**Hand-over note: size 45 carriage**

The customer builds gantry milling machines. Each axis has a heavy, overhung head running on profile rails, and they need a flanged linear recirculating-ball carriage to go between table and rail. We expect 20,000 a year.

**Fixed by the neighbours**
- Table to DIN 645-1, size 45: its face lies 60 mm above the rail's seat and the flange is 120 mm wide. Four M12 on 100 mm across by 80 mm along, plus two M12 on the centre line, 60 mm apart.
- Some tables are instead fixed with M10 cap screws from below, at the outer four places.
- The table's shoulder, 8 mm high, locates the carriage 37.5 mm from the rail's edge.
- Our rail bar is 45 mm wide at its foot and 34.2 mm high. Its flanks will be ground to the carriage designer's drawing.
- The machine bed reaches 8 mm above the rail's seat.
- Grease lines and fittings are M6 x 1, up to 5 bar. Access may be from either end or either side.

**Targets**
- 100 kN static load downward; 40 kN lifting or sideways. The head also twists the carriage about the rail, so roll stiffness matters.
- Up to 5 m/s, at -10 to 80 °C, among chips and coolant mist.
- No more than 50 N to push it along the rail, greased and unloaded.
- At most 170 mm long over everything once on the machine's rail, and 4 kg as delivered.
- Carriages are stored and shipped without a steel rail. One fitter must put them on, and take them off again, without losing a ball.
- End seals must be changeable on site with the balls staying in.

The machine provides the drive and the end stops.

We are a linear-guide maker. Drawn steel profile as wide as this flange can't be bought.

The designer's answer:

## What the brief asks of the rolling parts

The carriage carries 100 kN down, 40 kN up or sideways, and a twist from the overhung head. The table, bed and rail bar fix the room around it. The balls must also circulate at 5 m/s and stay in when there is no rail.

## Design decisions

1. **Four rows, two on each side.** A single row a side, touching at four points, could also carry every direction. Under preload its balls would slip at points with different rolling radii, which costs drag and heat at 5 m/s. With four rows each ball touches at two points, at 45°. The lower rows carry weight and the upper rows resist lifting.

2. **Contact lines that meet outside the rows.** The rows lie 18.5 mm from the centre, at heights of 17.5 and 28 mm. The body has a nose between them and the rail a waist. The contact lines then pass 16.8 mm from the middle of the rail. With the lines turned inward the lever would be 9.4 mm. Roll stiffness goes with its square, so this arrangement is about 3.2 times stiffer.

3. **8 mm balls and 102.5 mm of steel.** About 102.5 / 8.06 = 12.7 balls a row are loaded. At 100 kN each takes 100,000 / (2 × 12.7 × sin 45°) = 5.6 kN. With a groove radius of 4.15 mm, 0.52 of the ball, the static rating to ISO 14728 is estimated at 110 kN. For the same length the rating falls roughly with ball size: 6 mm balls would give some 82 kN. A 135 mm body would carry more, but with 49.7 mm of ends and fittings it would be 185 mm long.

4. **Returns drilled in the body.** A ball turns on a 7.5 mm radius, so its return lies 15 mm outboard of the row. The 8.5 mm bore gives 0.5 mm of play. It leaves 6.7 mm of steel to the raceway, but only 2.2 mm to the pocket for an M10 head. One millimetre more radius would use up nearly all of that. The loop is 252 mm long and holds 31 balls; 32 would need 256 mm.

5. **A body that narrows downward.** Flanks down to the underside at full width would add about 0.7 kg and bring the carriage to the 4 kg limit. Sloping flanks, with four pockets under the flanges, save that and admit the M10 heads. The flange over the pockets is 17 mm thick. The two middle M12 holes are blind and leave 2.9 mm over the rail channel.

6. **Bearing steel, hard only at the raceways.** The body is 100Cr6, induction-hardened where balls roll, so the threads stay soft. The raceways open by 0.03 mm over their last 5 mm, so that a ball takes up load gradually.

7. **Turns split between two mouldings.** A closed curved tunnel can't be moulded in one piece without a lost or swinging core. The end piece therefore forms the outer half of each turn and a distributor plate the inner half. At 5 m/s a ball moves at 2.5 m/s and presses on the outer wall with 0.0021 × 2.5² / 0.0075 = 1.75 N. The pressure and wear this puts on the glass-filled polyamide have still to be worked out. Scoops on the end piece stand in the rail's grooves and lift the balls off.

8. **Grease from any of six ports.** Each end piece has one front and two side ports, joined by a gallery. The soft TPU distributor plugs the gallery and leads grease down both legs in a duct closed by the body's end face. A ridge 0.2 mm high seals it. At 5 bar the duct pushes with 0.5 MPa × 415 mm² = 210 N. Pressing the ridge flat takes an estimated 450 N, and two screws supply 1,100 N when new; what creep at 80 °C leaves of that must be calculated. Each 1.5 mm outlet feeds an upper and a lower row. Slit valves would also hold oil back, but the customer uses grease.

9. **One screw that holds two things separately.** If the screws that clamp the end piece also held the front plate, changing a seal would open the ball circuits. Instead an M6 collar screw clamps the end piece, and its head is tapped M4 for the front plate's screw. Thread locker is meant to keep the collar screw in place when the M4 screw is undone.

10. **Seals on all sides.** A stainless plate clears the rail by 0.8 mm and pushes chips away. Behind it a nitrile lip rubs the rail. Two TPU strips close the gaps underneath. The rail bends each lip by 0.3 mm. The lips press with an estimated 30 N in all, so seal drag is about 30 × 0.6 = 18 N.

11. **A plastic rail for transport.** A retainer between the two rows of each side narrows the ball's way out to 7.1 mm. Alone it is a slender bar held at its ends, and a knock could bow it. A dummy rail, 220 mm long, stands 0.5 mm behind it. The fitter butts the dummy against the steel rail and pushes the carriage across.

## Making 20,000 a year

- **Body:** die forging, since drawn profile isn't available at this width. A plain block of the same outline would weigh 4.9 kg for a 2.8 kg body. It is annealed, milled, drilled, tapped, hardened and form-ground. Only the raised lands, locating face and raceways need grinding.
- **End piece, distributor plate, retainer, dummy rail:** injection moulded, with draft; the end piece and dummy rail have cored pockets. The end piece needs two side cores, and its ports are tapped afterwards.
- **Wiper:** moulded rubber, parted at the lip's tip.
- **Sealing strip:** extruded and cut to length.
- **Front plate:** pierced and blanked from 1 mm strip, then tumbled.
- **Collar screw:** cold-headed, thread rolled, head drilled and tapped, zinc-plated.
- **Bought:** 124 balls, four M4 x 8 button-head screws, five M6 x 8 dog-point plugs and one M6 grease nipple. Balls graded a few microns oversize set the preload.

## Assembly

1. Slide the sealing strips into the body.
2. Lay greased balls in the first end piece's turns and press in its distributor plate.
3. Fix this end with two collar screws and thread locker.
4. Push in the retainers, then the dummy rail.
5. Stand the body on end and feed the balls into all four circuits.
6. Fill, plug and fix the second end piece in the same way.
7. Add wipers, front plates and M4 screws.
8. Fit the plugs and the nipple.

## Check against the brief

| Target | Verdict |
|---|---|
| 60 mm high, 120 mm wide, six M12 | Met: 60 mm; 2 × 60 = 120 mm; four M12 at 100 x 80 mm, two 60 mm apart |
| M10 heads from below | Met, narrowly: about 9.1 mm from the screw's axis to the pocket wall, less its 1 mm root radius, for an 8 mm head radius |
| Locating face 37.5 mm from the rail's edge | Met: 60 - 22.5 mm |
| Rail from the 45 x 34.2 mm bar | Met for the head: 2 × 18.5 = 37 mm wide, 34.2 mm high. Its step to the foot isn't in the model yet and must be drawn below 9.7 mm |
| Clear of the bed at 8 mm | Met: lowest point at 9.7 mm |
| 170 mm long | Met: 152.2 mm from the nipple's tip to the far screw heads |
| 4 kg | Met: about 3.3 kg |
| 100 kN down, 40 kN up or sideways | To be tested: estimated static rating 110 kN; two rows carry each direction |
| Roll stiffness | To be worked out and tested: the buyer must state the twisting moment and the tilt allowed; that moment adds to the ball load at 100 kN |
| 5 m/s | To be tested, above all the scoops |
| -10 to 80 °C, chips and mist | To be tested |
| 50 N push | To be tested: 18 N estimated for seals, plus the balls' own friction |
| M6 ports at ends and sides, 5 bar | Access met at both ends and the free side; missed for a straight fitting on the locating side, where the table's shoulder reaches down to 52 mm and the port is centred at 51 mm. Before release, that side needs an M6 swivel elbow, chosen and tried in place, that brings the line in below the shoulder. The model doesn't include this elbow yet. Sealing and flow to all rows to be tested |
| No ball lost in storage or fitting | Not met yet: the carriage can slide off the dummy rail, which needs a removable stop at each end. Then to be tested |
| End seals changed with balls in | To be tested: the collar screws must stay tight while the M4 screws are undone |

The plain outlets would let oil drain, so this carriage is for grease. Two further weak spots stay open. Without any rail, the retainers can be bowed far enough to release a ball, so the dummy must always go back in, yet nothing in the model stops the carriage sliding off it. The dummy needs a removable stop at each end, and the retainers more stiffness. Seal changes depend on the thread locker holding: its breakaway torque must be shown to exceed the torque that undoes the M4 screw, or the collar screw needs another lock.

design.py (build123d, millimetres) builds the pieces and their assembly, and ends with product, the parts list, where each made piece names the folder of its shop programs. Its other words: bodies: what moves as one, the first standing still; joins: how the copies of a body hold; joints: a tree, each at 0 in the pose drawn; order: each copy with the way it comes from, and how far; show: about six seconds of the product at work; comes_out: pulls right out; part_of: the larger machine; yearly: how many are made in a year; spec: the ratings, loads, sizes and flows of such a product.

FILE: design.py
"""Flanged four-row ball carriage, size 45, on its dummy rail. The rail runs along x."""
import math

from build123d import *


# Sections are drawn as (across, height above the rail's foot); a size ending in _Y is counted from the middle.
DRAFT = 0.6

# Ball circuits
BALL_D = 8  # graded a few microns over for preload; drawn at size
BALLS = 31  # in each of the four circuits
BALL_PITCH = 8.06
ROW_Y = 18.5
ROW_Z = (17.5, 28)
MID_Z = sum(ROW_Z) / 2
CONTACT_ANGLE = 45  # O arrangement
GROOVE_R = 4.15  # 0.52 x ball: about 64 kN dynamic and 110 kN static on the steel rail (ISO 14728)
GROOVE_SHIFT = (GROOVE_R - BALL_D / 2) * math.sin(math.radians(CONTACT_ANGLE))
RACEWAYS = [(ROW_Y - GROOVE_SHIFT, z + way * GROOVE_SHIFT) for z, way in zip(ROW_Z, (-1, 1))]
RAIL_GROOVES = [(ROW_Y + GROOVE_SHIFT, z - way * GROOVE_SHIFT) for z, way in zip(ROW_Z, (-1, 1))]
EASE, EASE_L = 0.03, 5  # the raceways open toward their ends, so that a ball takes up load gradually
RETURN_D = 8.5
TURN_R = 7.5
TURN_Y = ROW_Y + TURN_R
RETURN_Y = TURN_Y + TURN_R

RAIL_H, RAIL_CHAMFER = 34.2, 1.5
WAIST_Y = 12.5

# Body: flange block 45
HEIGHT = 60
FLANGE_Y = 60
BODY_L = 102.5
UNDERSIDE = 9.7
EDGE_CHAMFER = 1.5
LOCATING_H, LOCATING_STEP, LOCATING_CHAMFER = 9.25, 1.5, 1
FLANGE_Z = 43
FLANK_Y, FOOT_Y = 42, 39.5
FLANK_RISE = (FLANGE_Z - UNDERSIDE) / (FLANGE_Y - LOCATING_STEP - FOOT_Y)
RECESS_Y, RECESS_DEPTH = (12.5, 35), 0.8
CHANNEL_Y, CHANNEL_Z = 18.9, 35.2  # the grooves take the whole contact ellipse at the static rating
FIX_D, FIX_SINK = 12, 13.5
FIX_ALONG, FIX_ACROSS, MIDDLE_ALONG = 80, 100, 60  # the six-hole pattern of DIN 645-1, size 45
MIDDLE_THREAD, MIDDLE_DRILL, FIX_CORE = 17, 20, 10.2
POCKET_X, POCKET_Y, POCKET_R, ROOT_R = 37.5, 53, 13, 1  # room for M10 heads from below
RETURN_SINK = 9
DRILL_POINT = math.tan(math.radians(20)) / 2  # of a 140 degree drill, in diameters

# End screws, M4: they hold only the front plate
SCREW_D, SCREW_L, SCREW_HOLE = 4, 8, 4.5
SCREW_Y, SCREW_Z = 34, 39.5
SCREWS = [(-SCREW_Y, SCREW_Z), (SCREW_Y, SCREW_Z)]
SCREW_THREAD, SCREW_DRILL, SCREW_CORE = 8.5, 10.5, 3.3  # in the collar screw

# Collar screws, M6: at 0.7 Nm each clamps the end piece with about 550 N, 15 MPa under its collar
COLLAR_D, COLLAR_H, COLLAR_R, HEAD_D = 9.5, 1.5, 0.25, 7
SHANK_D, SHANK_L, SHANK_CHAMFER, SHANK_HOLE = 6, 22, 0.6, 6.5
SOCKET_AF, SOCKET_DEPTH = 4.1, 2.2  # for a 4 mm key
SHANK_THREAD, SHANK_DRILL, SHANK_CORE = 12.5, 15, 5  # in the body
SEAT_D, SEAT_DEPTH = 8.5, 2.5  # in the body, for the end piece's spigots
SPIGOT_D, SPIGOT_L = 8.4, 2

# End piece; its depths are counted from the body's end face
END_Y, END_TOP, END_T, END_R = 40.5, 58, 18, 0.6
WALL = 2
RAIL_GAP = 0.6
WINDOW_H, WINDOW_DEPTH = 10, 6
PORT_D, PORT_Z, PORT_DEPTH = 6, 44, 8.5  # M6
PORT_THREAD, PORT_CORE, PORT_FLOOR = 7, 5, 1.5
SIDE_PORT_Z, SIDE_PORT_AT, SIDE_PORT_MOUTH = 51, 8, 7.5
PLUG_L, DOG_D, DOG_L = 8, 4, 1.75  # its dog point tightens on the port's floor and shuts the feed
FEED_D = 2.5  # through a port's floor
GALLERY_Y, GALLERY_W, GALLERY_DEPTH = END_Y - PORT_DEPTH - PORT_FLOOR, 4, 14.3  # joins the three ports
CORE_Y, CORE_Z, CORE_DEPTH = ((1, 12), (14, 22.5), (24.8, 27.2)), (37.3, 45.3), 11.5  # their ribs back the duct's ridge
UNDER_SCREW = ((35.3, 38.3), (32.9, 35))  # cored pocket
OVER_SCREW, OVER_SCREW_DEPTH = ((32.5, 37.5), (46.3, 51.6)), 5  # cored pocket behind the front plate
SCOOP_TIP, SCOOP_FLANK, SCOOP_SLANT = 5.8, 1.5, 30  # the land's depth on a row's centre line, its edge toward the waist, its slope
HEEL_Y, HEEL_DEPTH = 20.8, 4.6
RIDGE_CORE_Y, RIDGE_CORE_D = 37.3, 2.5
CORNER_CORE, CORNER_CORE_D = (32.9, 45.6), 2
LEG_CORE_Y, LEG_CORE_Z, LEG_CORE_FLOOR = ((14, 23.5), (28, 37.5)), (14, 32.5), 8

# Distributor plate, 90 Shore A
PLATE_T, PLATE_PLAY = 3, 0.1
PLATE_BAR_Y, PLATE_BAR_Z = 37, (44.3, 56.3)
PLATE_LEG_Y = (20.5, 29)
SPOOL_Y, SPOOL_Z, SPOOL_FLAT = 19.2, (12, 33.6), 5.5
SPOOL_PRESS = 0.04  # the end piece presses the inner turns onto the steel
DUCT_W, DUCT_DEPTH, DUCT_R = 2.4, 1.5, 6
RIDGE_W, RIDGE_H, RIDGE_LAND = 0.5, 0.2, 0.5  # seals the duct on the steel
TONGUE_H, TONGUE_PRESS = 2.5, 0.15  # plugs the gallery; oversize a side
INLET_D, OUTLET_D = 2.2, 1.5

# Ball retainer
RETAINER_Y, RETAINER_H, RETAINER_CHAMFER, RETAINER_L = 13, 8, 0.85, BODY_L - 0.6  # room to grow at 100 C
TENON_W, TENON_L, TENON_Y, TENON_PLAY = 1.7, 5, 14.9, 0.2

# Lower sealing strip, 90 Shore A: a lip that folds upward, a sole, and a dovetail that slides in freely
STRIP_Z = (UNDERSIDE, 10.7, 11.8)
LIP_PRESS = 0.3  # how far the rail bends a lip
STRIP_LIP = [(22, STRIP_Z[1]), (21.5, 10.2), (20.2, 10.2), (ROW_Y, 11.5), (ROW_Y - LIP_PRESS, 11.2), (19.9, UNDERSIDE)]
LIP_ROOM = 1.8  # the channel's chamfer behind the lip
STRIP_Y, STRIP_PLAY, DOVETAIL_W, DOVETAIL_ANGLE = 34.5, 0.2, 8, 45

# End wiper, 70 Shore A
WIPER_T, WIPER_SEAT = 3.5, 3.6  # the front plate traps it without squeezing it
WIPER_Y, SILL_Z = 26, 12
LIP_BACK = [(1.2, 0), (-LIP_PRESS, 2.8), (-LIP_PRESS, WIPER_T)]  # (gap to the rail, depth)
LIP_FRONT = [(1.4, 1.7), (0.3, 3.2)]
FOLD_GAP = 2.5  # the groove into which the lip folds
RIM_W, RIM_H, RIM_PRESS, RIM_GROOVE = 1.2, 1, 0.1, 1.4  # the rim plugs a groove of the end piece; oversize a side
BOSS_D = 12
STRIP_L = BODY_L + 2 * (END_T - WIPER_T)  # its ends press on the wipers' sills

# Front plate
FRONT_T, FRONT_Y, FRONT_Z = 1, 38.5, (10.2, 52)
FRONT_GAP, FRONT_HOLE, FRONT_R, FRONT_TOE = 0.8, 10, 1.5, 2

# Dummy rail
DUMMY_L, DUMMY_H, DUMMY_WALL = 220, 33.3, 2.4
DUMMY_PLAY = 0.3  # over the upper rows; the carriage rests on the lower ones
DUMMY_HEAD_Y = 17.5
DUMMY_SIDE = [(20, 0), (20, 7.6), (17.7, 8.8), (17.7, 9.3), (ROW_Y, 10.1), (ROW_Y, MID_Z), (DUMMY_HEAD_Y, MID_Z), (DUMMY_HEAD_Y, DUMMY_H)]
DUMMY_TROUGH = [(14.5, DUMMY_H), (13, 31.3), (12.7, 29.5), (10.3, 27), (10.1, 18)]
DUMMY_HOLLOW = [(17.8, 0), (17.6, 6), (15.4, 7.2), (15.2, 11.8), (12, 15.8)]
LEAD_L, LEAD_IN = 6, 1.5

# Grease nipple, DIN 71412 A, M6
GREASE_NIPPLE_D = 6  # thread, major diameter
GREASE_NIPPLE_DEEP = 5.5  # length of the thread
GREASE_NIPPLE_AF = 7  # hexagon, across flats
GREASE_NIPPLE_BODY = 3  # height of the hexagon
GREASE_NIPPLE_ANGLE = 0  # the head's lean from the thread's axis
GREASE_NIPPLE_Z = 3  # height at which the head's axis leaves the thread's
GREASE_NIPPLE_OUT = 0  # along the head's axis to its foot
GREASE_NIPPLE_HEAD = 6.5  # diameter of the head's bead, which the coupler grips


def band(ys, zs):
    """A rectangle between two places across and two heights."""
    with BuildSketch() as section:
        with Locations((sum(ys) / 2, sum(zs) / 2)):
            Rectangle(ys[1] - ys[0], zs[1] - zs[0])
    return section.sketch


def both_sides(points):
    """A half outline, followed by its mirror image."""
    return [*points, *[(-y, z) for y, z in reversed(points)]]


def rail_waist(play=0):
    """What is cut from both flanks of a rail: two ball grooves and the waist between them."""
    (y, low), (_, high) = RAIL_GROOVES
    high += play
    root = y - GROOVE_R
    slope = root - WAIST_Y
    with BuildSketch() as waist:
        with BuildLine():
            Polyline((root, high), (WAIST_Y, high - slope), (WAIST_Y, low + slope), (root, low))
            CenterArc((y, low), GROOVE_R, 180, 180)
            Line((y + GROOVE_R, low), (y + GROOVE_R, high))
            CenterArc((y, high), GROOVE_R, 0, 180)
        make_face()
        mirror(about=Plane.YZ)
    return waist.sketch


def rail_outline(gap, corners=Kind.ARC):
    """The part of the steel rail that stands in the carriage, with a gap all round."""
    with BuildSketch() as rail:
        add(band((-ROW_Y, ROW_Y), (0, RAIL_H)))
        chamfer(rail.vertices().group_by(Axis.Y)[-1], RAIL_CHAMFER)
        add(rail_waist(), mode=Mode.SUBTRACT)
        offset(amount=gap, kind=corners)
    return rail.sketch


def strip_back(play=0):
    """The strip's upper side, from its outer edge over the dovetail."""
    flank = [(DOVETAIL_W / 2 - play + (z - STRIP_Z[2]) / math.tan(math.radians(DOVETAIL_ANGLE)), z) for z in (STRIP_Z[1], STRIP_Z[2] - play / 2)]
    return [(STRIP_Y, STRIP_Z[1]), *[(TURN_Y + y, z) for y, z in both_sides(flank)]]


def strip_grooves():
    foot = CHANNEL_Y + LIP_ROOM
    with BuildSketch() as grooves:
        Polygon((foot, STRIP_Z[1]), (ROW_Y, STRIP_Z[1] + foot - ROW_Y), (ROW_Y, 0), (STRIP_Y, 0), *strip_back(), align=None)
        mirror(about=Plane.YZ)
    return grooves.sketch


def body_section():
    """Three lands on top, the locating face toward -y, sloping flanks, and four raceways in the channel."""
    relieved = FLANGE_Y - LOCATING_STEP
    with BuildSketch() as section:
        Polygon((FOOT_Y, UNDERSIDE), (FLANGE_Y, FLANGE_Z + FLANK_RISE * LOCATING_STEP), (FLANGE_Y, HEIGHT), (-FLANGE_Y, HEIGHT),
                (-FLANGE_Y, HEIGHT - LOCATING_H), (-relieved, HEIGHT - LOCATING_H), (-relieved, FLANGE_Z), (-FOOT_Y, UNDERSIDE), align=None)
        chamfer(section.vertices().group_by(Axis.Y)[-1], EDGE_CHAMFER)
        with Locations(*both_sides([(sum(RECESS_Y) / 2, HEIGHT)])):
            Trapezoid(RECESS_Y[1] - RECESS_Y[0] + 2 * RECESS_DEPTH, 2 * RECESS_DEPTH, 45, rotation=180, mode=Mode.SUBTRACT)
        RectangleRounded(2 * CHANNEL_Y, 2 * CHANNEL_Z, ROOT_R, mode=Mode.SUBTRACT)
        with Locations(*both_sides(RACEWAYS)):
            Circle(GROOVE_R, mode=Mode.SUBTRACT)
        add(strip_grooves(), mode=Mode.SUBTRACT)
    return section.sketch


def flange_pockets():
    """Four pockets under the flanges, open to the ends."""
    with BuildPart() as pockets:
        with BuildSketch():
            with Locations((POCKET_X, POCKET_Y)):
                Circle(POCKET_R)
            add(band((POCKET_X - POCKET_R, BODY_L), (POCKET_Y, 2 * FLANGE_Y)))
            add(band((POCKET_X, BODY_L), (FLANK_Y, 2 * FLANGE_Y)))
        extrude(amount=FLANGE_Z)
        fillet(pockets.edges().group_by(Axis.Z)[-1], ROOT_R)
        mirror(about=Plane.YZ)
        mirror(about=Plane.XZ)
    return pockets.part


def make_body():
    with BuildPart() as body:
        with BuildSketch(Plane.YZ.offset(-BODY_L / 2)):
            add(body_section())
        extrude(amount=BODY_L)
        add(flange_pockets(), mode=Mode.SUBTRACT)
        with BuildSketch():  # chamfers at both ends of the locating face
            with Locations(*both_sides([(BODY_L / 2, -FLANGE_Y)])):
                RegularPolygon(LOCATING_CHAMFER, 4)
        extrude(amount=HEIGHT, mode=Mode.SUBTRACT)
        with Locations(Plane.XY.offset(HEIGHT)):  # flange block 45 top
            with GridLocations(FIX_ALONG, FIX_ACROSS, 2, 2):
                CounterSinkHole(FIX_D / 2, FIX_SINK / 2, HEIGHT, 90)
            with GridLocations(MIDDLE_ALONG, 0, 2, 1):
                CounterSinkHole(FIX_D / 2, FIX_SINK / 2, MIDDLE_THREAD, 90)
                Hole(FIX_CORE / 2, MIDDLE_DRILL)
                with Locations((0, 0, -MIDDLE_DRILL)):
                    Cone(0, FIX_CORE / 2, DRILL_POINT * FIX_CORE, align=(Align.CENTER, Align.CENTER, Align.MAX), mode=Mode.SUBTRACT)
        with Locations(*ENDS):
            with Locations(*both_sides([(RETURN_Y, z) for z in ROW_Z])):
                CounterSinkHole(RETURN_D / 2, RETURN_SINK / 2, BODY_L / 2, 90)
            with Locations(*both_sides(RACEWAYS)):  # lead-in for the balls
                CounterSinkHole(BALL_D / 2, RETURN_SINK / 2, 1, 90)
                Cone(GROOVE_R - EASE, GROOVE_R + EASE, 2 * EASE_L, align=(Align.CENTER, Align.CENTER, Align.MAX), mode=Mode.SUBTRACT)
            with Locations(*SCREWS):
                CounterBoreHole(SHANK_D / 2, SEAT_D / 2, SEAT_DEPTH, SHANK_THREAD)
                Hole(SHANK_CORE / 2, SHANK_DRILL)
    return body.part


def distributor_outline():
    leg, (low, high) = PLATE_LEG_Y[1], PLATE_BAR_Z
    with BuildSketch() as outline:
        Polygon(*both_sides([(leg, SPOOL_Z[1] - 0.5), (leg, low), (PLATE_BAR_Y, low), (PLATE_BAR_Y, high)]), align=None)
        chamfer(outline.vertices().filter_by_position(Axis.Y, PORT_Z, HEIGHT), 0.8)
    return outline.sketch


def gallery_outline():
    """Across between the side ports, and down to the front port."""
    with BuildSketch() as outline:
        with Locations((0, SIDE_PORT_Z)):
            SlotOverall(2 * GALLERY_Y, GALLERY_W)
        with Locations((0, (PORT_Z + SIDE_PORT_Z) / 2)):
            SlotCenterToCenter(SIDE_PORT_Z - PORT_Z, GALLERY_W, rotation=90)
        fillet([v for v in outline.vertices() if abs(v.X) < GALLERY_W and PORT_Z + 1 < v.Y < SIDE_PORT_Z], 1)
    return outline.sketch


def duct_outline(width):
    """From the middle of the gallery down both legs."""
    with BuildSketch() as outline:
        RectangleRounded(2 * TURN_Y + width, 2 * SIDE_PORT_Z + width, DUCT_R + width / 2)
        RectangleRounded(2 * TURN_Y - width, 2 * SIDE_PORT_Z - width, DUCT_R - width / 2, mode=Mode.SUBTRACT)
        add(band((-END_Y, END_Y), (-HEIGHT, MID_Z)), mode=Mode.SUBTRACT)
        with Locations(*both_sides([(TURN_Y, MID_Z)])):
            Circle(width / 2)
    return outline.sketch


def spool_section(radius, low, high):
    """Half section of the round that the balls turn about; its ends are coned for draft."""
    cone = radius * math.tan(math.radians(2))
    with BuildSketch() as section:
        Polygon((TURN_Y, low), (TURN_Y + radius, low + cone), (TURN_Y + radius, high - cone), (TURN_Y, high), align=None)
    return section.sketch


def outer_turns(wall=0):
    """The room of all four ball turns, or the shell of that wall round it."""
    with BuildPart() as turns:
        with BuildSketch():
            add(spool_section(TURN_R, 0, SPOOL_Z[1] + PLATE_PLAY))
            with Locations(*[(RETURN_Y, z) for z in ROW_Z]):
                Circle(RETURN_D / 2 + wall)
        revolve(axis=TURN_AXIS, revolution_arc=180)
        mirror(about=Plane.YZ)
    return turns.part


def scoop_lands():
    """What is cut from the four scoops, so that each ends bluntly and lifts the ball along its flank before its tip."""
    row = ROW_Z[0]
    with BuildPart() as lands:
        with BuildSketch():
            add(band((-SPOOL_Y - PLATE_PLAY, SPOOL_Y + PLATE_PLAY), (SPOOL_Z[0], row + SCOOP_FLANK)))
        extrude(amount=END_T, taper=DRAFT)
        split(bisect_by=Plane((0, row, SCOOP_TIP)).rotated((-SCOOP_SLANT, 0, 0)), keep=Keep.BOTTOM)
        mirror(about=Plane((0, MID_Z, 0), z_dir=(0, 1, 0)))
        with BuildSketch():  # the walls beside the inner turns end in lands too
            add([band((-HEEL_Y, HEEL_Y), zs) for zs in ((0, row), (ROW_Z[1], SPOOL_Z[1]))])
        extrude(amount=HEEL_DEPTH, taper=DRAFT)
    return lands.part


def end_blank():
    with BuildPart() as blank:
        with BuildSketch():
            add(band((-END_Y, END_Y), (UNDERSIDE, END_TOP)))
        extrude(amount=END_T, taper=DRAFT)
        fillet(blank.edges().filter_by_position(Axis.Z, 1, END_T), END_R)
    return blank.part


def leg_cores():
    """Pockets behind the front plate that leave an even wall over the turns."""
    with BuildPart() as cores:
        with BuildSketch(Plane.XY.offset(END_T)):
            add([band(ys, LEG_CORE_Z) for ys in LEG_CORE_Y])
            add(rail_outline(RAIL_GAP + WALL), mode=Mode.SUBTRACT)
            mirror(about=Plane.YZ)
        extrude(amount=LEG_CORE_FLOOR - END_T, taper=DRAFT)
        add(outer_turns(WALL), mode=Mode.SUBTRACT)
    return cores.part


def wiper_outline():
    with BuildSketch() as outline:
        add(band((-WIPER_Y, WIPER_Y), (0, PORT_Z)))
        with Locations((0, PORT_Z)):
            Circle(BOSS_D / 2, mode=Mode.SUBTRACT)
        fillet(outline.vertices().group_by(Axis.Y)[-1], 1.5)
    return outline.sketch


def wiper_rim(narrower=0):
    """The band along the wiper's edge."""
    with BuildSketch() as rim:
        add(wiper_outline())
        if narrower:
            offset(amount=-narrower)
        offset(amount=2 * narrower - RIM_W, mode=Mode.SUBTRACT)
        Rectangle(2 * END_Y, 2 * UNDERSIDE, mode=Mode.SUBTRACT)
    return rim.sketch


def make_end_piece():
    front = Plane.XY.offset(END_T)
    with BuildPart() as end:
        add(end_blank())
        extrude(rail_outline(RAIL_GAP), amount=END_T, dir=(0, 0, 1), taper=DRAFT, mode=Mode.SUBTRACT)
        with BuildSketch():
            add(strip_grooves())
            offset(amount=STRIP_PLAY, kind=Kind.INTERSECTION)
        extrude(amount=END_T, taper=DRAFT, mode=Mode.SUBTRACT)
        # Body side: the turns run out in scoops that stand in the rail's grooves
        add(outer_turns(), mode=Mode.SUBTRACT)
        add(scoop_lands(), mode=Mode.SUBTRACT)
        with BuildSketch():
            add(distributor_outline())
            offset(amount=PLATE_PLAY, kind=Kind.INTERSECTION)
        extrude(amount=PLATE_T, taper=DRAFT, mode=Mode.SUBTRACT)
        with BuildSketch() as cores:
            add([band(ys, CORE_Z) for ys in CORE_Y])
            fillet(cores.vertices(), 1)
            with Locations((0, PORT_Z)):
                Circle(BOSS_D / 2 - 0.5, mode=Mode.SUBTRACT)
            mirror(about=Plane.YZ)
        extrude(amount=CORE_DEPTH, taper=DRAFT, mode=Mode.SUBTRACT)
        with BuildSketch() as cores:
            add(band(*UNDER_SCREW))
            fillet(cores.vertices(), 0.5)
            mirror(about=Plane.YZ)
        extrude(amount=END_T - WINDOW_DEPTH - WALL, taper=DRAFT, mode=Mode.SUBTRACT)
        with Locations(*both_sides([(RIDGE_CORE_Y, MID_Z)])):
            Hole(RIDGE_CORE_D / 2, LEG_CORE_FLOOR - WALL)
        with Locations(*both_sides([CORNER_CORE])):
            Hole(CORNER_CORE_D / 2, END_T / 2)
        with BuildSketch():  # sockets for the retainers
            with Locations(*both_sides([(TENON_Y, MID_Z)])):
                Rectangle(TENON_W + TENON_PLAY, TENON_W + TENON_PLAY)
        extrude(amount=TENON_L + (BODY_L - RETAINER_L) / 2, taper=DRAFT, mode=Mode.SUBTRACT)
        with BuildSketch():  # spigots line the turns up with the steel
            with Locations(*SCREWS):
                Circle(SPIGOT_D / 2)
        extrude(amount=-SPIGOT_L)
        chamfer(end.edges().group_by(Axis.Z)[0], 0.3)
        # Grease gallery; it is shallower behind the front port
        extrude(gallery_outline(), amount=END_T - PORT_DEPTH - PORT_FLOOR, dir=(0, 0, 1), taper=DRAFT, mode=Mode.SUBTRACT)
        with BuildSketch():
            add(gallery_outline())
            with Locations((0, PORT_Z)):
                Circle(BOSS_D / 2, mode=Mode.SUBTRACT)
        extrude(amount=GALLERY_DEPTH, taper=DRAFT, mode=Mode.SUBTRACT)
        # Front: wiper seat with its groove, screw windows
        add(leg_cores(), mode=Mode.SUBTRACT)
        with BuildSketch(front) as cores:
            add(band(*OVER_SCREW))
            fillet(cores.vertices(), 0.5)
            mirror(about=Plane.YZ)
        extrude(amount=-OVER_SCREW_DEPTH, taper=DRAFT, mode=Mode.SUBTRACT)
        with BuildSketch(front):
            add(wiper_outline())
            offset(amount=0.4)
        extrude(amount=-WIPER_SEAT, taper=DRAFT, mode=Mode.SUBTRACT)
        with BuildSketch(front.offset(-WIPER_SEAT)):
            add(wiper_rim(RIM_PRESS))
        extrude(amount=-RIM_GROOVE, mode=Mode.SUBTRACT)
        with BuildSketch(front):
            add(band((SCREW_Y - WINDOW_H / 2, FLANK_Y), (SCREW_Z - WINDOW_H / 2, SCREW_Z + WINDOW_H / 2)))
            mirror(about=Plane.YZ)
        extrude(amount=-WINDOW_DEPTH, taper=DRAFT, mode=Mode.SUBTRACT)
        with BuildSketch(front.offset(-WINDOW_DEPTH)):
            with Locations(*SCREWS):
                Circle(SHANK_HOLE / 2)
        extrude(amount=-END_T, taper=DRAFT, mode=Mode.SUBTRACT)
        with Locations(FRONT_PORT, *SIDE_PORTS):  # lubrication ports, M6
            CounterBoreHole(PORT_CORE / 2, PORT_D / 2, PORT_THREAD, PORT_DEPTH)
            Hole(FEED_D / 2, PORT_DEPTH + 2 * PORT_FLOOR)
        with Locations(*SIDE_PORTS):
            Hole(SIDE_PORT_MOUTH / 2, PORT_DEPTH - PLUG_L)
    return end.part


def make_distributor():
    with BuildPart() as plate:
        with BuildSketch():  # inner turns; their flanges bed in the end piece
            add(spool_section(TURN_R + SPOOL_PRESS, *SPOOL_Z))
            with Locations(*[(RETURN_Y, z) for z in ROW_Z]):
                Circle((RETURN_D + PLATE_PLAY) / 2, mode=Mode.SUBTRACT)
        revolve(axis=TURN_AXIS, revolution_arc=180)
        split(bisect_by=Plane.YZ.offset(SPOOL_Y))
        with Locations((TURN_Y, MID_Z, SPOOL_FLAT)):  # a flat between the turns lets grease reach both rows
            Box(2 * TURN_R, BALL_D, TURN_R, align=(Align.CENTER, Align.CENTER, Align.MIN), mode=Mode.SUBTRACT)
        mirror(about=Plane.YZ)
        with BuildSketch():
            add(distributor_outline())
            Rectangle(2 * PLATE_LEG_Y[0], 2 * CHANNEL_Z, mode=Mode.SUBTRACT)
        extrude(amount=PLATE_T, taper=DRAFT)
        with BuildSketch(Plane.XY.offset(PLATE_T)):  # the tongue seals the gallery and keeps the plate in the end piece
            add(gallery_outline())
            offset(amount=TONGUE_PRESS)
        extrude(amount=TONGUE_H)
        chamfer(plate.faces().filter_by(Axis.Z).filter_by_position(Axis.Y, PORT_Z, HEIGHT).sort_by(Axis.Z)[-1].edges(), 0.4)
        with BuildSketch():  # grease duct, closed by the body's end face
            add(duct_outline(DUCT_W))
        extrude(amount=DUCT_DEPTH, taper=2, mode=Mode.SUBTRACT)
        for width, lean, mode in ((RIDGE_LAND + RIDGE_W, -1, Mode.ADD), (RIDGE_LAND, 1, Mode.SUBTRACT)):  # the ridge round it
            for height in (0, RIDGE_H):
                with BuildSketch(Plane.XY.offset(-height)):
                    add(duct_outline(DUCT_W + 2 * (width + lean * height)))
            loft(ruled=True, mode=mode)
        with Locations((0, SIDE_PORT_Z)):
            Hole(INLET_D / 2)
        with Locations(*both_sides([(TURN_Y, MID_Z)])):
            Hole(OUTLET_D / 2)
    return plate.part


def make_retainer():
    half = RETAINER_H / 2
    back = RETAINER_Y + half * math.tan(math.radians(DRAFT))
    side = [(back, half - RETAINER_CHAMFER), (back + RETAINER_CHAMFER, half), (ROW_Y, half)]
    with BuildPart() as retainer:
        with BuildSketch():
            Polygon((RETAINER_Y, MID_Z), *[(y, MID_Z - z) for y, z in side], *[(y, MID_Z + z) for y, z in reversed(side)], align=None)
            with Locations(*[(ROW_Y, z) for z in ROW_Z]):
                Circle(RETURN_D / 2, mode=Mode.SUBTRACT)
        extrude(amount=RETAINER_L / 2, both=True)
        with Locations((TENON_Y, MID_Z)):
            Box(TENON_W, TENON_W, BODY_L + 2 * TENON_L)
        ends = retainer.edges().group_by(Axis.Z)
        chamfer(ends[0] + ends[-1], 0.5)
    return retainer.part


def make_sealing_strip():
    with BuildPart() as strip:
        with BuildSketch() as section:
            Polygon(*STRIP_LIP, (STRIP_Y, UNDERSIDE), *strip_back(STRIP_PLAY), align=None)
            fillet(section.vertices().group_by(Axis.Y)[-1], 0.15)
        extrude(amount=STRIP_L / 2, both=True)
    return strip.part


def round_rail(steps):
    """A solid that follows the rail at a given gap for each depth."""
    with BuildPart() as solid:
        for gap, depth in steps:
            with BuildSketch(Plane.XY.offset(depth)):
                add(rail_outline(gap, Kind.INTERSECTION))
        loft(ruled=True)
    return solid.part


def make_wiper():
    """A thin lip leans outward onto the rail, clear of the front plate."""
    with BuildPart() as wiper:
        with BuildSketch():
            add(wiper_outline())
        extrude(amount=WIPER_T)
        with BuildSketch(Plane.XY.offset(LIP_FRONT[0][1])):
            add(rail_outline(FOLD_GAP))
        extrude(amount=WIPER_T, mode=Mode.SUBTRACT)
        add(round_rail(LIP_FRONT))
        add(round_rail(LIP_BACK), mode=Mode.SUBTRACT)
        with BuildSketch():
            add(wiper_rim())
        extrude(amount=-RIM_H)
        split(bisect_by=Plane((0, SILL_Z, 0), z_dir=(0, 1, 0)))
        with BuildSketch():  # sills just touch the rail, and close the corners to the sealing strips
            add(band((ROW_Y, WIPER_Y), (UNDERSIDE, SILL_Z)))
            mirror(about=Plane.YZ)
        extrude(amount=WIPER_T)
    return wiper.part


def make_front_plate():
    with BuildPart() as plate:
        with BuildSketch() as blank:
            add(band((-FRONT_Y, FRONT_Y), FRONT_Z))
            fillet(blank.vertices(), FRONT_R)
            add(rail_outline(FRONT_GAP), mode=Mode.SUBTRACT)
            chamfer(blank.vertices().group_by(Axis.Y)[0].sort_by(Axis.X)[1:3], FRONT_TOE)
        extrude(amount=FRONT_T)
        with Locations(*SCREWS):
            Hole(SCREW_HOLE / 2)
        with Locations((0, PORT_Z)):
            Hole(FRONT_HOLE / 2)
    return plate.part


def make_collar_screw():
    """Clamps the end piece; its head is tapped under the key's socket and carries the front plate."""
    with BuildPart() as screw:
        Cylinder(COLLAR_D / 2, COLLAR_H, align=(Align.CENTER, Align.CENTER, Align.MIN))
        Cylinder(HEAD_D / 2, WINDOW_DEPTH, align=(Align.CENTER, Align.CENTER, Align.MIN))
        Cylinder(SHANK_D / 2, SHANK_L, align=(Align.CENTER, Align.CENTER, Align.MAX))
        rings = screw.edges().filter_by(GeomType.CIRCLE).group_by(Axis.Z)
        fillet([rings[1].sort_by(SortBy.RADIUS)[0], *rings[2]], COLLAR_R)
        chamfer(screw.edges().group_by(Axis.Z)[0], SHANK_CHAMFER)
        with BuildSketch(Plane.XY.offset(WINDOW_DEPTH)):
            RegularPolygon(SOCKET_AF / 2, 6, major_radius=False)
        extrude(amount=-SOCKET_DEPTH, mode=Mode.SUBTRACT)
        with Locations((0, 0, WINDOW_DEPTH)):
            CounterBoreHole(SCREW_CORE / 2, SCREW_D / 2, SCREW_THREAD, SCREW_DRILL)
    return screw.part


def dummy_section():
    with BuildSketch() as section:
        Polygon(*both_sides(DUMMY_SIDE), align=None)
        add(rail_waist(DUMMY_PLAY), mode=Mode.SUBTRACT)
    return section.sketch


def dummy_leads():
    """What is cut from both flanks at each end, so that the nose passes inside the lips."""
    with BuildPart() as leads:
        with BuildSketch(Plane.YZ.offset(DUMMY_L / 2 - LEAD_L)):
            add(band((0, END_Y), (0, DUMMY_H)))
            add(dummy_section(), mode=Mode.SUBTRACT)
        extrude(amount=2 * LEAD_L, dir=Vector(LEAD_L, -LEAD_IN).normalized(), both=True)
        mirror(about=Plane.YZ)
        mirror(about=Plane.XZ)
    return leads.part


def dummy_blank():
    """The dummy rail's outside: the rail's ball grooves, and drafted, tapered ends."""
    with BuildPart() as blank:
        with BuildSketch(Plane.YZ):
            add(dummy_section())
        extrude(amount=DUMMY_L, both=True)
        with BuildSketch(Plane.XZ):
            Trapezoid(DUMMY_L, HEIGHT, 90 - DRAFT, align=(Align.CENTER, Align.MIN))
        extrude(amount=END_Y, both=True, mode=Mode.INTERSECT)
        add(dummy_leads(), mode=Mode.SUBTRACT)
    return blank.part


def dummy_room(side):
    """The trough on top or the hollow underneath; its ends lean in from the mouth."""
    mouth, floor = side[0][1], side[-1][1]
    end = DUMMY_L / 2 - DUMMY_WALL
    with BuildPart() as room:
        with BuildSketch(Plane.YZ):
            Polygon(*both_sides(side), align=None)
        extrude(amount=DUMMY_L, both=True)
        with BuildSketch(Plane.XZ):
            Polygon(*both_sides([(end, mouth), (end - abs(floor - mouth) * math.tan(math.radians(1)), floor)]), align=None)
        extrude(amount=END_Y, both=True, mode=Mode.INTERSECT)
    return room.part


def make_dummy_rail():
    with BuildPart() as rail:
        add(dummy_blank())
        add(dummy_room(DUMMY_TROUGH), mode=Mode.SUBTRACT)
        add(dummy_room(DUMMY_HOLLOW), mode=Mode.SUBTRACT)
    return rail.part


def make_ball():
    with BuildPart() as ball:
        Sphere(BALL_D / 2)
    return ball.part


def make_screw():
    """ISO 7380 M4."""
    head_r, head_h, rim, crown_r, key = 3.8, 2.2, 0.35, 1.6, 2.5
    with BuildPart() as screw:
        with BuildSketch(Plane.XZ):
            with BuildLine():
                Polyline((crown_r, head_h), (0, head_h), (0, -SCREW_L), (SCREW_D / 2, -SCREW_L), (SCREW_D / 2, 0), (head_r, 0), (head_r, rim))
                RadiusArc((crown_r, head_h), (head_r, rim), 4.4)
            make_face()
        revolve(axis=Axis.Z)
        with BuildSketch(Plane.XY.offset(head_h)):
            RegularPolygon(key / 2, 6, major_radius=False)
        extrude(amount=-1.5, mode=Mode.SUBTRACT)
    return screw.part


def make_plug():
    """ISO 4028 M6."""
    key = 3
    with BuildPart() as plug:
        Cylinder(PORT_D / 2, PLUG_L - DOG_L, align=(Align.CENTER, Align.CENTER, Align.MAX))
        chamfer(plug.edges().group_by(Axis.Z)[0], 0.6)
        Cylinder(DOG_D / 2, PLUG_L, align=(Align.CENTER, Align.CENTER, Align.MAX))
        with BuildSketch():
            RegularPolygon(key / 2, 6, major_radius=False)
        extrude(amount=-2, mode=Mode.SUBTRACT)
    return plug.part


def make_grease_nipple_nipple():
    lean = math.radians(GREASE_NIPPLE_ANGLE)
    along = (math.sin(lean), 0, math.cos(lean))
    with BuildPart() as nipple:
        Cylinder(GREASE_NIPPLE_D / 2, GREASE_NIPPLE_DEEP, align=(Align.CENTER, Align.CENTER, Align.MAX))
        chamfer(nipple.edges().group_by(Axis.Z)[0], 0.6)
        with BuildSketch():
            RegularPolygon(GREASE_NIPPLE_AF / 2, 6, major_radius=False, rotation=30)  # a flat faces +x
        extrude(amount=GREASE_NIPPLE_BODY)
        with BuildSketch(Plane(origin=(0, 0, GREASE_NIPPLE_Z), x_dir=(along[2], 0, -along[0]), z_dir=(0, -1, 0))):  # half the head
            f = GREASE_NIPPLE_OUT
            Polygon((0, 0), (3, 0), (3, f), (2.45, f + 1.4), (2.45, f + 2.8), (GREASE_NIPPLE_HEAD / 2, f + 3.8), (GREASE_NIPPLE_HEAD / 2, f + 4.9), (1.6, f + 7.5), (0, f + 7.5), align=None)
        revolve(axis=Axis((0, 0, GREASE_NIPPLE_Z), along))
        with Locations(Plane(origin=(0, 0, GREASE_NIPPLE_Z), x_dir=(along[2], 0, -along[0]), z_dir=along).offset(GREASE_NIPPLE_OUT + 7.5)):
            Cylinder(1, 1, mode=Mode.SUBTRACT)
            with Locations((0, 0, -0.9)):
                Sphere(0.9)  # the ball that closes it
        with Locations((0, 0, -GREASE_NIPPLE_DEEP)):
            Cylinder(1.25, GREASE_NIPPLE_DEEP + GREASE_NIPPLE_Z, align=(Align.CENTER, Align.CENTER, Align.MIN), mode=Mode.SUBTRACT)
    return nipple.part


def on_circuit(run):
    """A ball's centre, seen from above, after that run from the start of the loaded raceway."""
    half, along = divmod(run, BODY_L + math.pi * TURN_R)
    angle = max(along - BODY_L, 0) / TURN_R
    place = Vector(min(along, BODY_L) - BODY_L / 2 + TURN_R * math.sin(angle), -TURN_R * math.cos(angle))
    return place * (-1) ** half + Vector(0, TURN_Y)


def ball_centres():
    """Ball follows ball round each of the four circuits."""
    run = BALL_D / 4
    loop = [on_circuit(run)]
    while len(loop) < BALLS:
        run += BALL_PITCH
        while (on_circuit(run) - loop[-1]).length < BALL_PITCH - 0.001:  # an arc is longer than its chord
            run += 0.002
        loop.append(on_circuit(run))
    return [(p.X, side * p.Y, z) for side in (-1, 1) for z in ROW_Z for p in loop]


TURN_AXIS = Axis((TURN_Y, 0, 0), (0, -1, 0))
SIDES = [Rot(0, 0, angle) * Plane.YZ.location for angle in (180, 0)]
ENDS = [side * Pos(0, 0, BODY_L / 2) for side in SIDES]
SIDE_PORTS = [Pos(side * END_Y, SIDE_PORT_Z, SIDE_PORT_AT) * Rot(0, side * 90, 0) for side in (1, -1)]
FRONT_PORT = Pos(0, PORT_Z, END_T)
PORTS = [end * port for end in ENDS for port in SIDE_PORTS] + [end * FRONT_PORT for end in ENDS]
BALL_CENTRES = ball_centres()

if __name__ == "__main__":
    end_piece, distributor, wiper, front_plate = make_end_piece(), make_distributor(), make_wiper(), make_front_plate()
    retainer, strip, collar_screw = make_retainer(), make_sealing_strip(), make_collar_screw()
    ball, screw, plug = make_ball(), make_screw(), make_plug()
    assembly = Compound(children=[
        Location() * make_dummy_rail(),  # Dummy rail-1
        Location() * make_body(),  # Body-1
        *[end * end_piece for end in ENDS],  # End piece
        *[end * distributor for end in ENDS],  # Distributor plate
        *[end * Pos(0, 0, END_T - WIPER_SEAT) * wiper for end in ENDS],  # Wiper
        *[end * Pos(0, 0, END_T) * front_plate for end in ENDS],  # Front plate
        *[end * Pos(*at, END_T - WINDOW_DEPTH) * collar_screw for end in ENDS for at in SCREWS],  # Collar screw
        *[end * Pos(*at, END_T + FRONT_T) * screw for end in ENDS for at in SCREWS],  # End screw
        *[side * retainer for side in SIDES],  # Ball retainer
        *[side * strip for side in SIDES],  # Sealing strip
        *[port * Pos(0, 0, PLUG_L - PORT_DEPTH) * plug for port in PORTS[:-1]],  # Port plug
        PORTS[-1] * make_grease_nipple_nipple(),  # Grease nipple-1
        *[Pos(centre) * ball for centre in BALL_CENTRES],  # Ball
    ])


def feed_balls(low, high, way, travel):
    """The balls between two places along the rail: one into each circuit at a time, the deepest first."""
    places = sorted((k for k in range(BALLS) if low < BALL_CENTRES[k][0] < high), key=lambda k: way * BALL_CENTRES[k][0])
    return [{"put": [f"Ball-{n + 1}" for n in range(k, len(BALL_CENTRES), BALLS)], "from": [way, 0, 0], "travel": travel} for k in places]


def into_port(copy, port):
    return {"put": [copy], "from": [round(v) for v in PORTS[port - 1].z_axis.direction], "travel": 15}


def pair(piece, n):
    return [f"{piece}-{2 * n - 1}", f"{piece}-{2 * n}"]


def close_end(n, way):
    """An end piece takes the balls of its turns in grease, is plugged by its distributor plate, and is screwed to the body."""
    group = {"group": f"end {n}", "steps": [
        {"put": [f"End piece-{n}"]},
        *feed_balls(*sorted((way * BODY_L / 2, way * (BODY_L / 2 + END_T))), -way, 40),
        {"put": [f"Distributor plate-{n}"], "from": [-way, 0, 0], "travel": 20}]}
    return [group, *[{"put": copies, "from": [way, 0, 0], "travel": 75} for copies in ([f"@end {n}"], pair("Collar screw", n))]]


def seal_end(n, way):
    return [{"put": copies, "from": [way, 0, 0], "travel": 55} for copies in ([f"Wiper-{n}"], [f"Front plate-{n}"], pair("End screw", n))]


CARRIAGE = {"Body": 1, "End piece": 2, "Distributor plate": 2, "Wiper": 2, "Front plate": 2, "Collar screw": 4, "End screw": 4,
            "Ball retainer": 2, "Sealing strip": 2, "Port plug": 5, "Grease nipple": 1, "Ball": len(BALL_CENTRES)}
# Ends with the last balls on the dummy rail; the carriage has no stop, and runs on for the length of the machine's rail
STROKE = (DUMMY_L + BODY_L) / 2 - BALL_D

product = {
    "name": "Flanged four-row ball carriage, size 45, on its dummy rail",
    "yearly": 20000,
    "part_of": "profile-rail guide of a machine axis",
    "pieces": {
        "Body": {"folder": "body", "material": "bearing steel 100Cr6", "finish": "steel"},
        "End piece": {"folder": "end_piece", "material": "PA6-GF30", "finish": "#1fb468 plastic"},
        "Distributor plate": {"folder": "distributor", "material": "TPU", "finish": "black plastic"},
        "Ball retainer": {"folder": "retainer", "material": "PA6-GF30", "finish": "black plastic"},
        "Wiper": {"folder": "wiper", "material": "rubber NBR", "finish": "#0c5a34 rubber"},
        "Sealing strip": {"folder": "sealing_strip", "material": "TPU", "finish": "black rubber"},
        "Front plate": {"folder": "front_plate", "material": "stainless steel 304", "finish": "stainless steel"},
        # Set with thread locker, so that it stays when the end screw is undone
        "Collar screw": {"folder": "collar_screw", "material": "cold-heading steel C10C", "finish": "zinc steel"},
        "Dummy rail": {"folder": "dummy_rail", "material": "PP", "finish": "#14b060 plastic"},
        "Ball": {"bought": f"BALL {BALL_D}"},
        "End screw": {"bought": f"ISO7380 M{SCREW_D}x{SCREW_L}", "finish": "blackened steel"},
        # Plugs and nipple come with a sealing coat on their threads
        "Port plug": {"bought": f"set screw with dog point, ISO 4028 M{PORT_D}x{PLUG_L}", "material": "steel", "finish": "blackened steel", "grams": 1.1,
                      "threads": [{"male": True, "d": PORT_D, "pitch": 1, "from": [0, 0, DOG_L - PLUG_L], "to": [0, 0, 0]}]},
        "Grease nipple": {"bought": "grease nipple M6, DIN 71412 A, straight", "material": "zinc steel", "finish": "zinc steel", "grams": 3.1,
                          "threads": [{"male": True, "d": PORT_D, "pitch": 1, "from": [0, 0, -GREASE_NIPPLE_DEEP], "to": [0, 0, 0]}]},
    },
    "bodies": {"rail": ["Dummy rail-1"], "carriage": [f"{name}-{n + 1}" for name, count in CARRIAGE.items() for n in range(count)]},
    "joins": [[f"{piece}-{n}", f"End piece-{n}", "press"] for piece in ("Distributor plate", "Wiper") for n in (1, 2)],
    "joints": [{"name": "travel", "type": "slide", "on": "rail", "moves": "carriage", "at": [0, 0, MID_Z], "axis": [1, 0, 0],
                "range": [-STROKE, STROKE], "comes_out": True}],
    # The body stands on end for filling, with the dummy rail as the mandrel that backs the retainers
    "order": [
        {"put": ["Body-1"]},
        {"put": pair("Sealing strip", 1), "from": [1, 0, 0], "travel": 140},
        *close_end(1, -1),
        {"put": pair("Ball retainer", 1), "from": [1, 0, 0], "travel": 140},
        {"put": ["Dummy rail-1"], "from": [-1, 0, 0], "travel": 200},
        *feed_balls(-BODY_L / 2, BODY_L / 2, 1, 170),
        *close_end(2, 1),
        *seal_end(1, -1), *seal_end(2, 1),
        *[into_port(f"Port plug-{port}", port) for port in range(1, len(PORTS))],
        into_port("Grease nipple-1", len(PORTS)),
    ],
    "spec": {
        "size": [DUMMY_L, 2 * FLANGE_Y, HEIGHT], "grams": 3300,
        "mates": [["Body-1", "flange block 45 top"], ["Body-1", "flange block 45"], ["End piece-1", "M6"]],
        "loads": [{"joint": "travel", "newtons": 50}, {"on": "Body-1", "newtons": 110000, "way": [0, 0, -1], "at": [0, 0, HEIGHT]}],
        # From the nipple to the turns at its end; the balls carry the grease on along all four rows
        "flows": [{"of": "grease", "bar": 5, "in": [BODY_L / 2 + END_T - PORT_DEPTH + 1, 0, PORT_Z],
                   "out": [BODY_L / 2 + SPOOL_FLAT - 0.5, side * TURN_Y, MID_Z], "bore": OUTLET_D} for side in (1, -1)],
    },
    "show": [{"move": {"travel": 0.51 * STROKE}, "seconds": 1.5}, {"move": {"travel": -0.51 * STROKE}, "seconds": 3}, {"move": {"travel": 0}, "seconds": 1.5}],
}
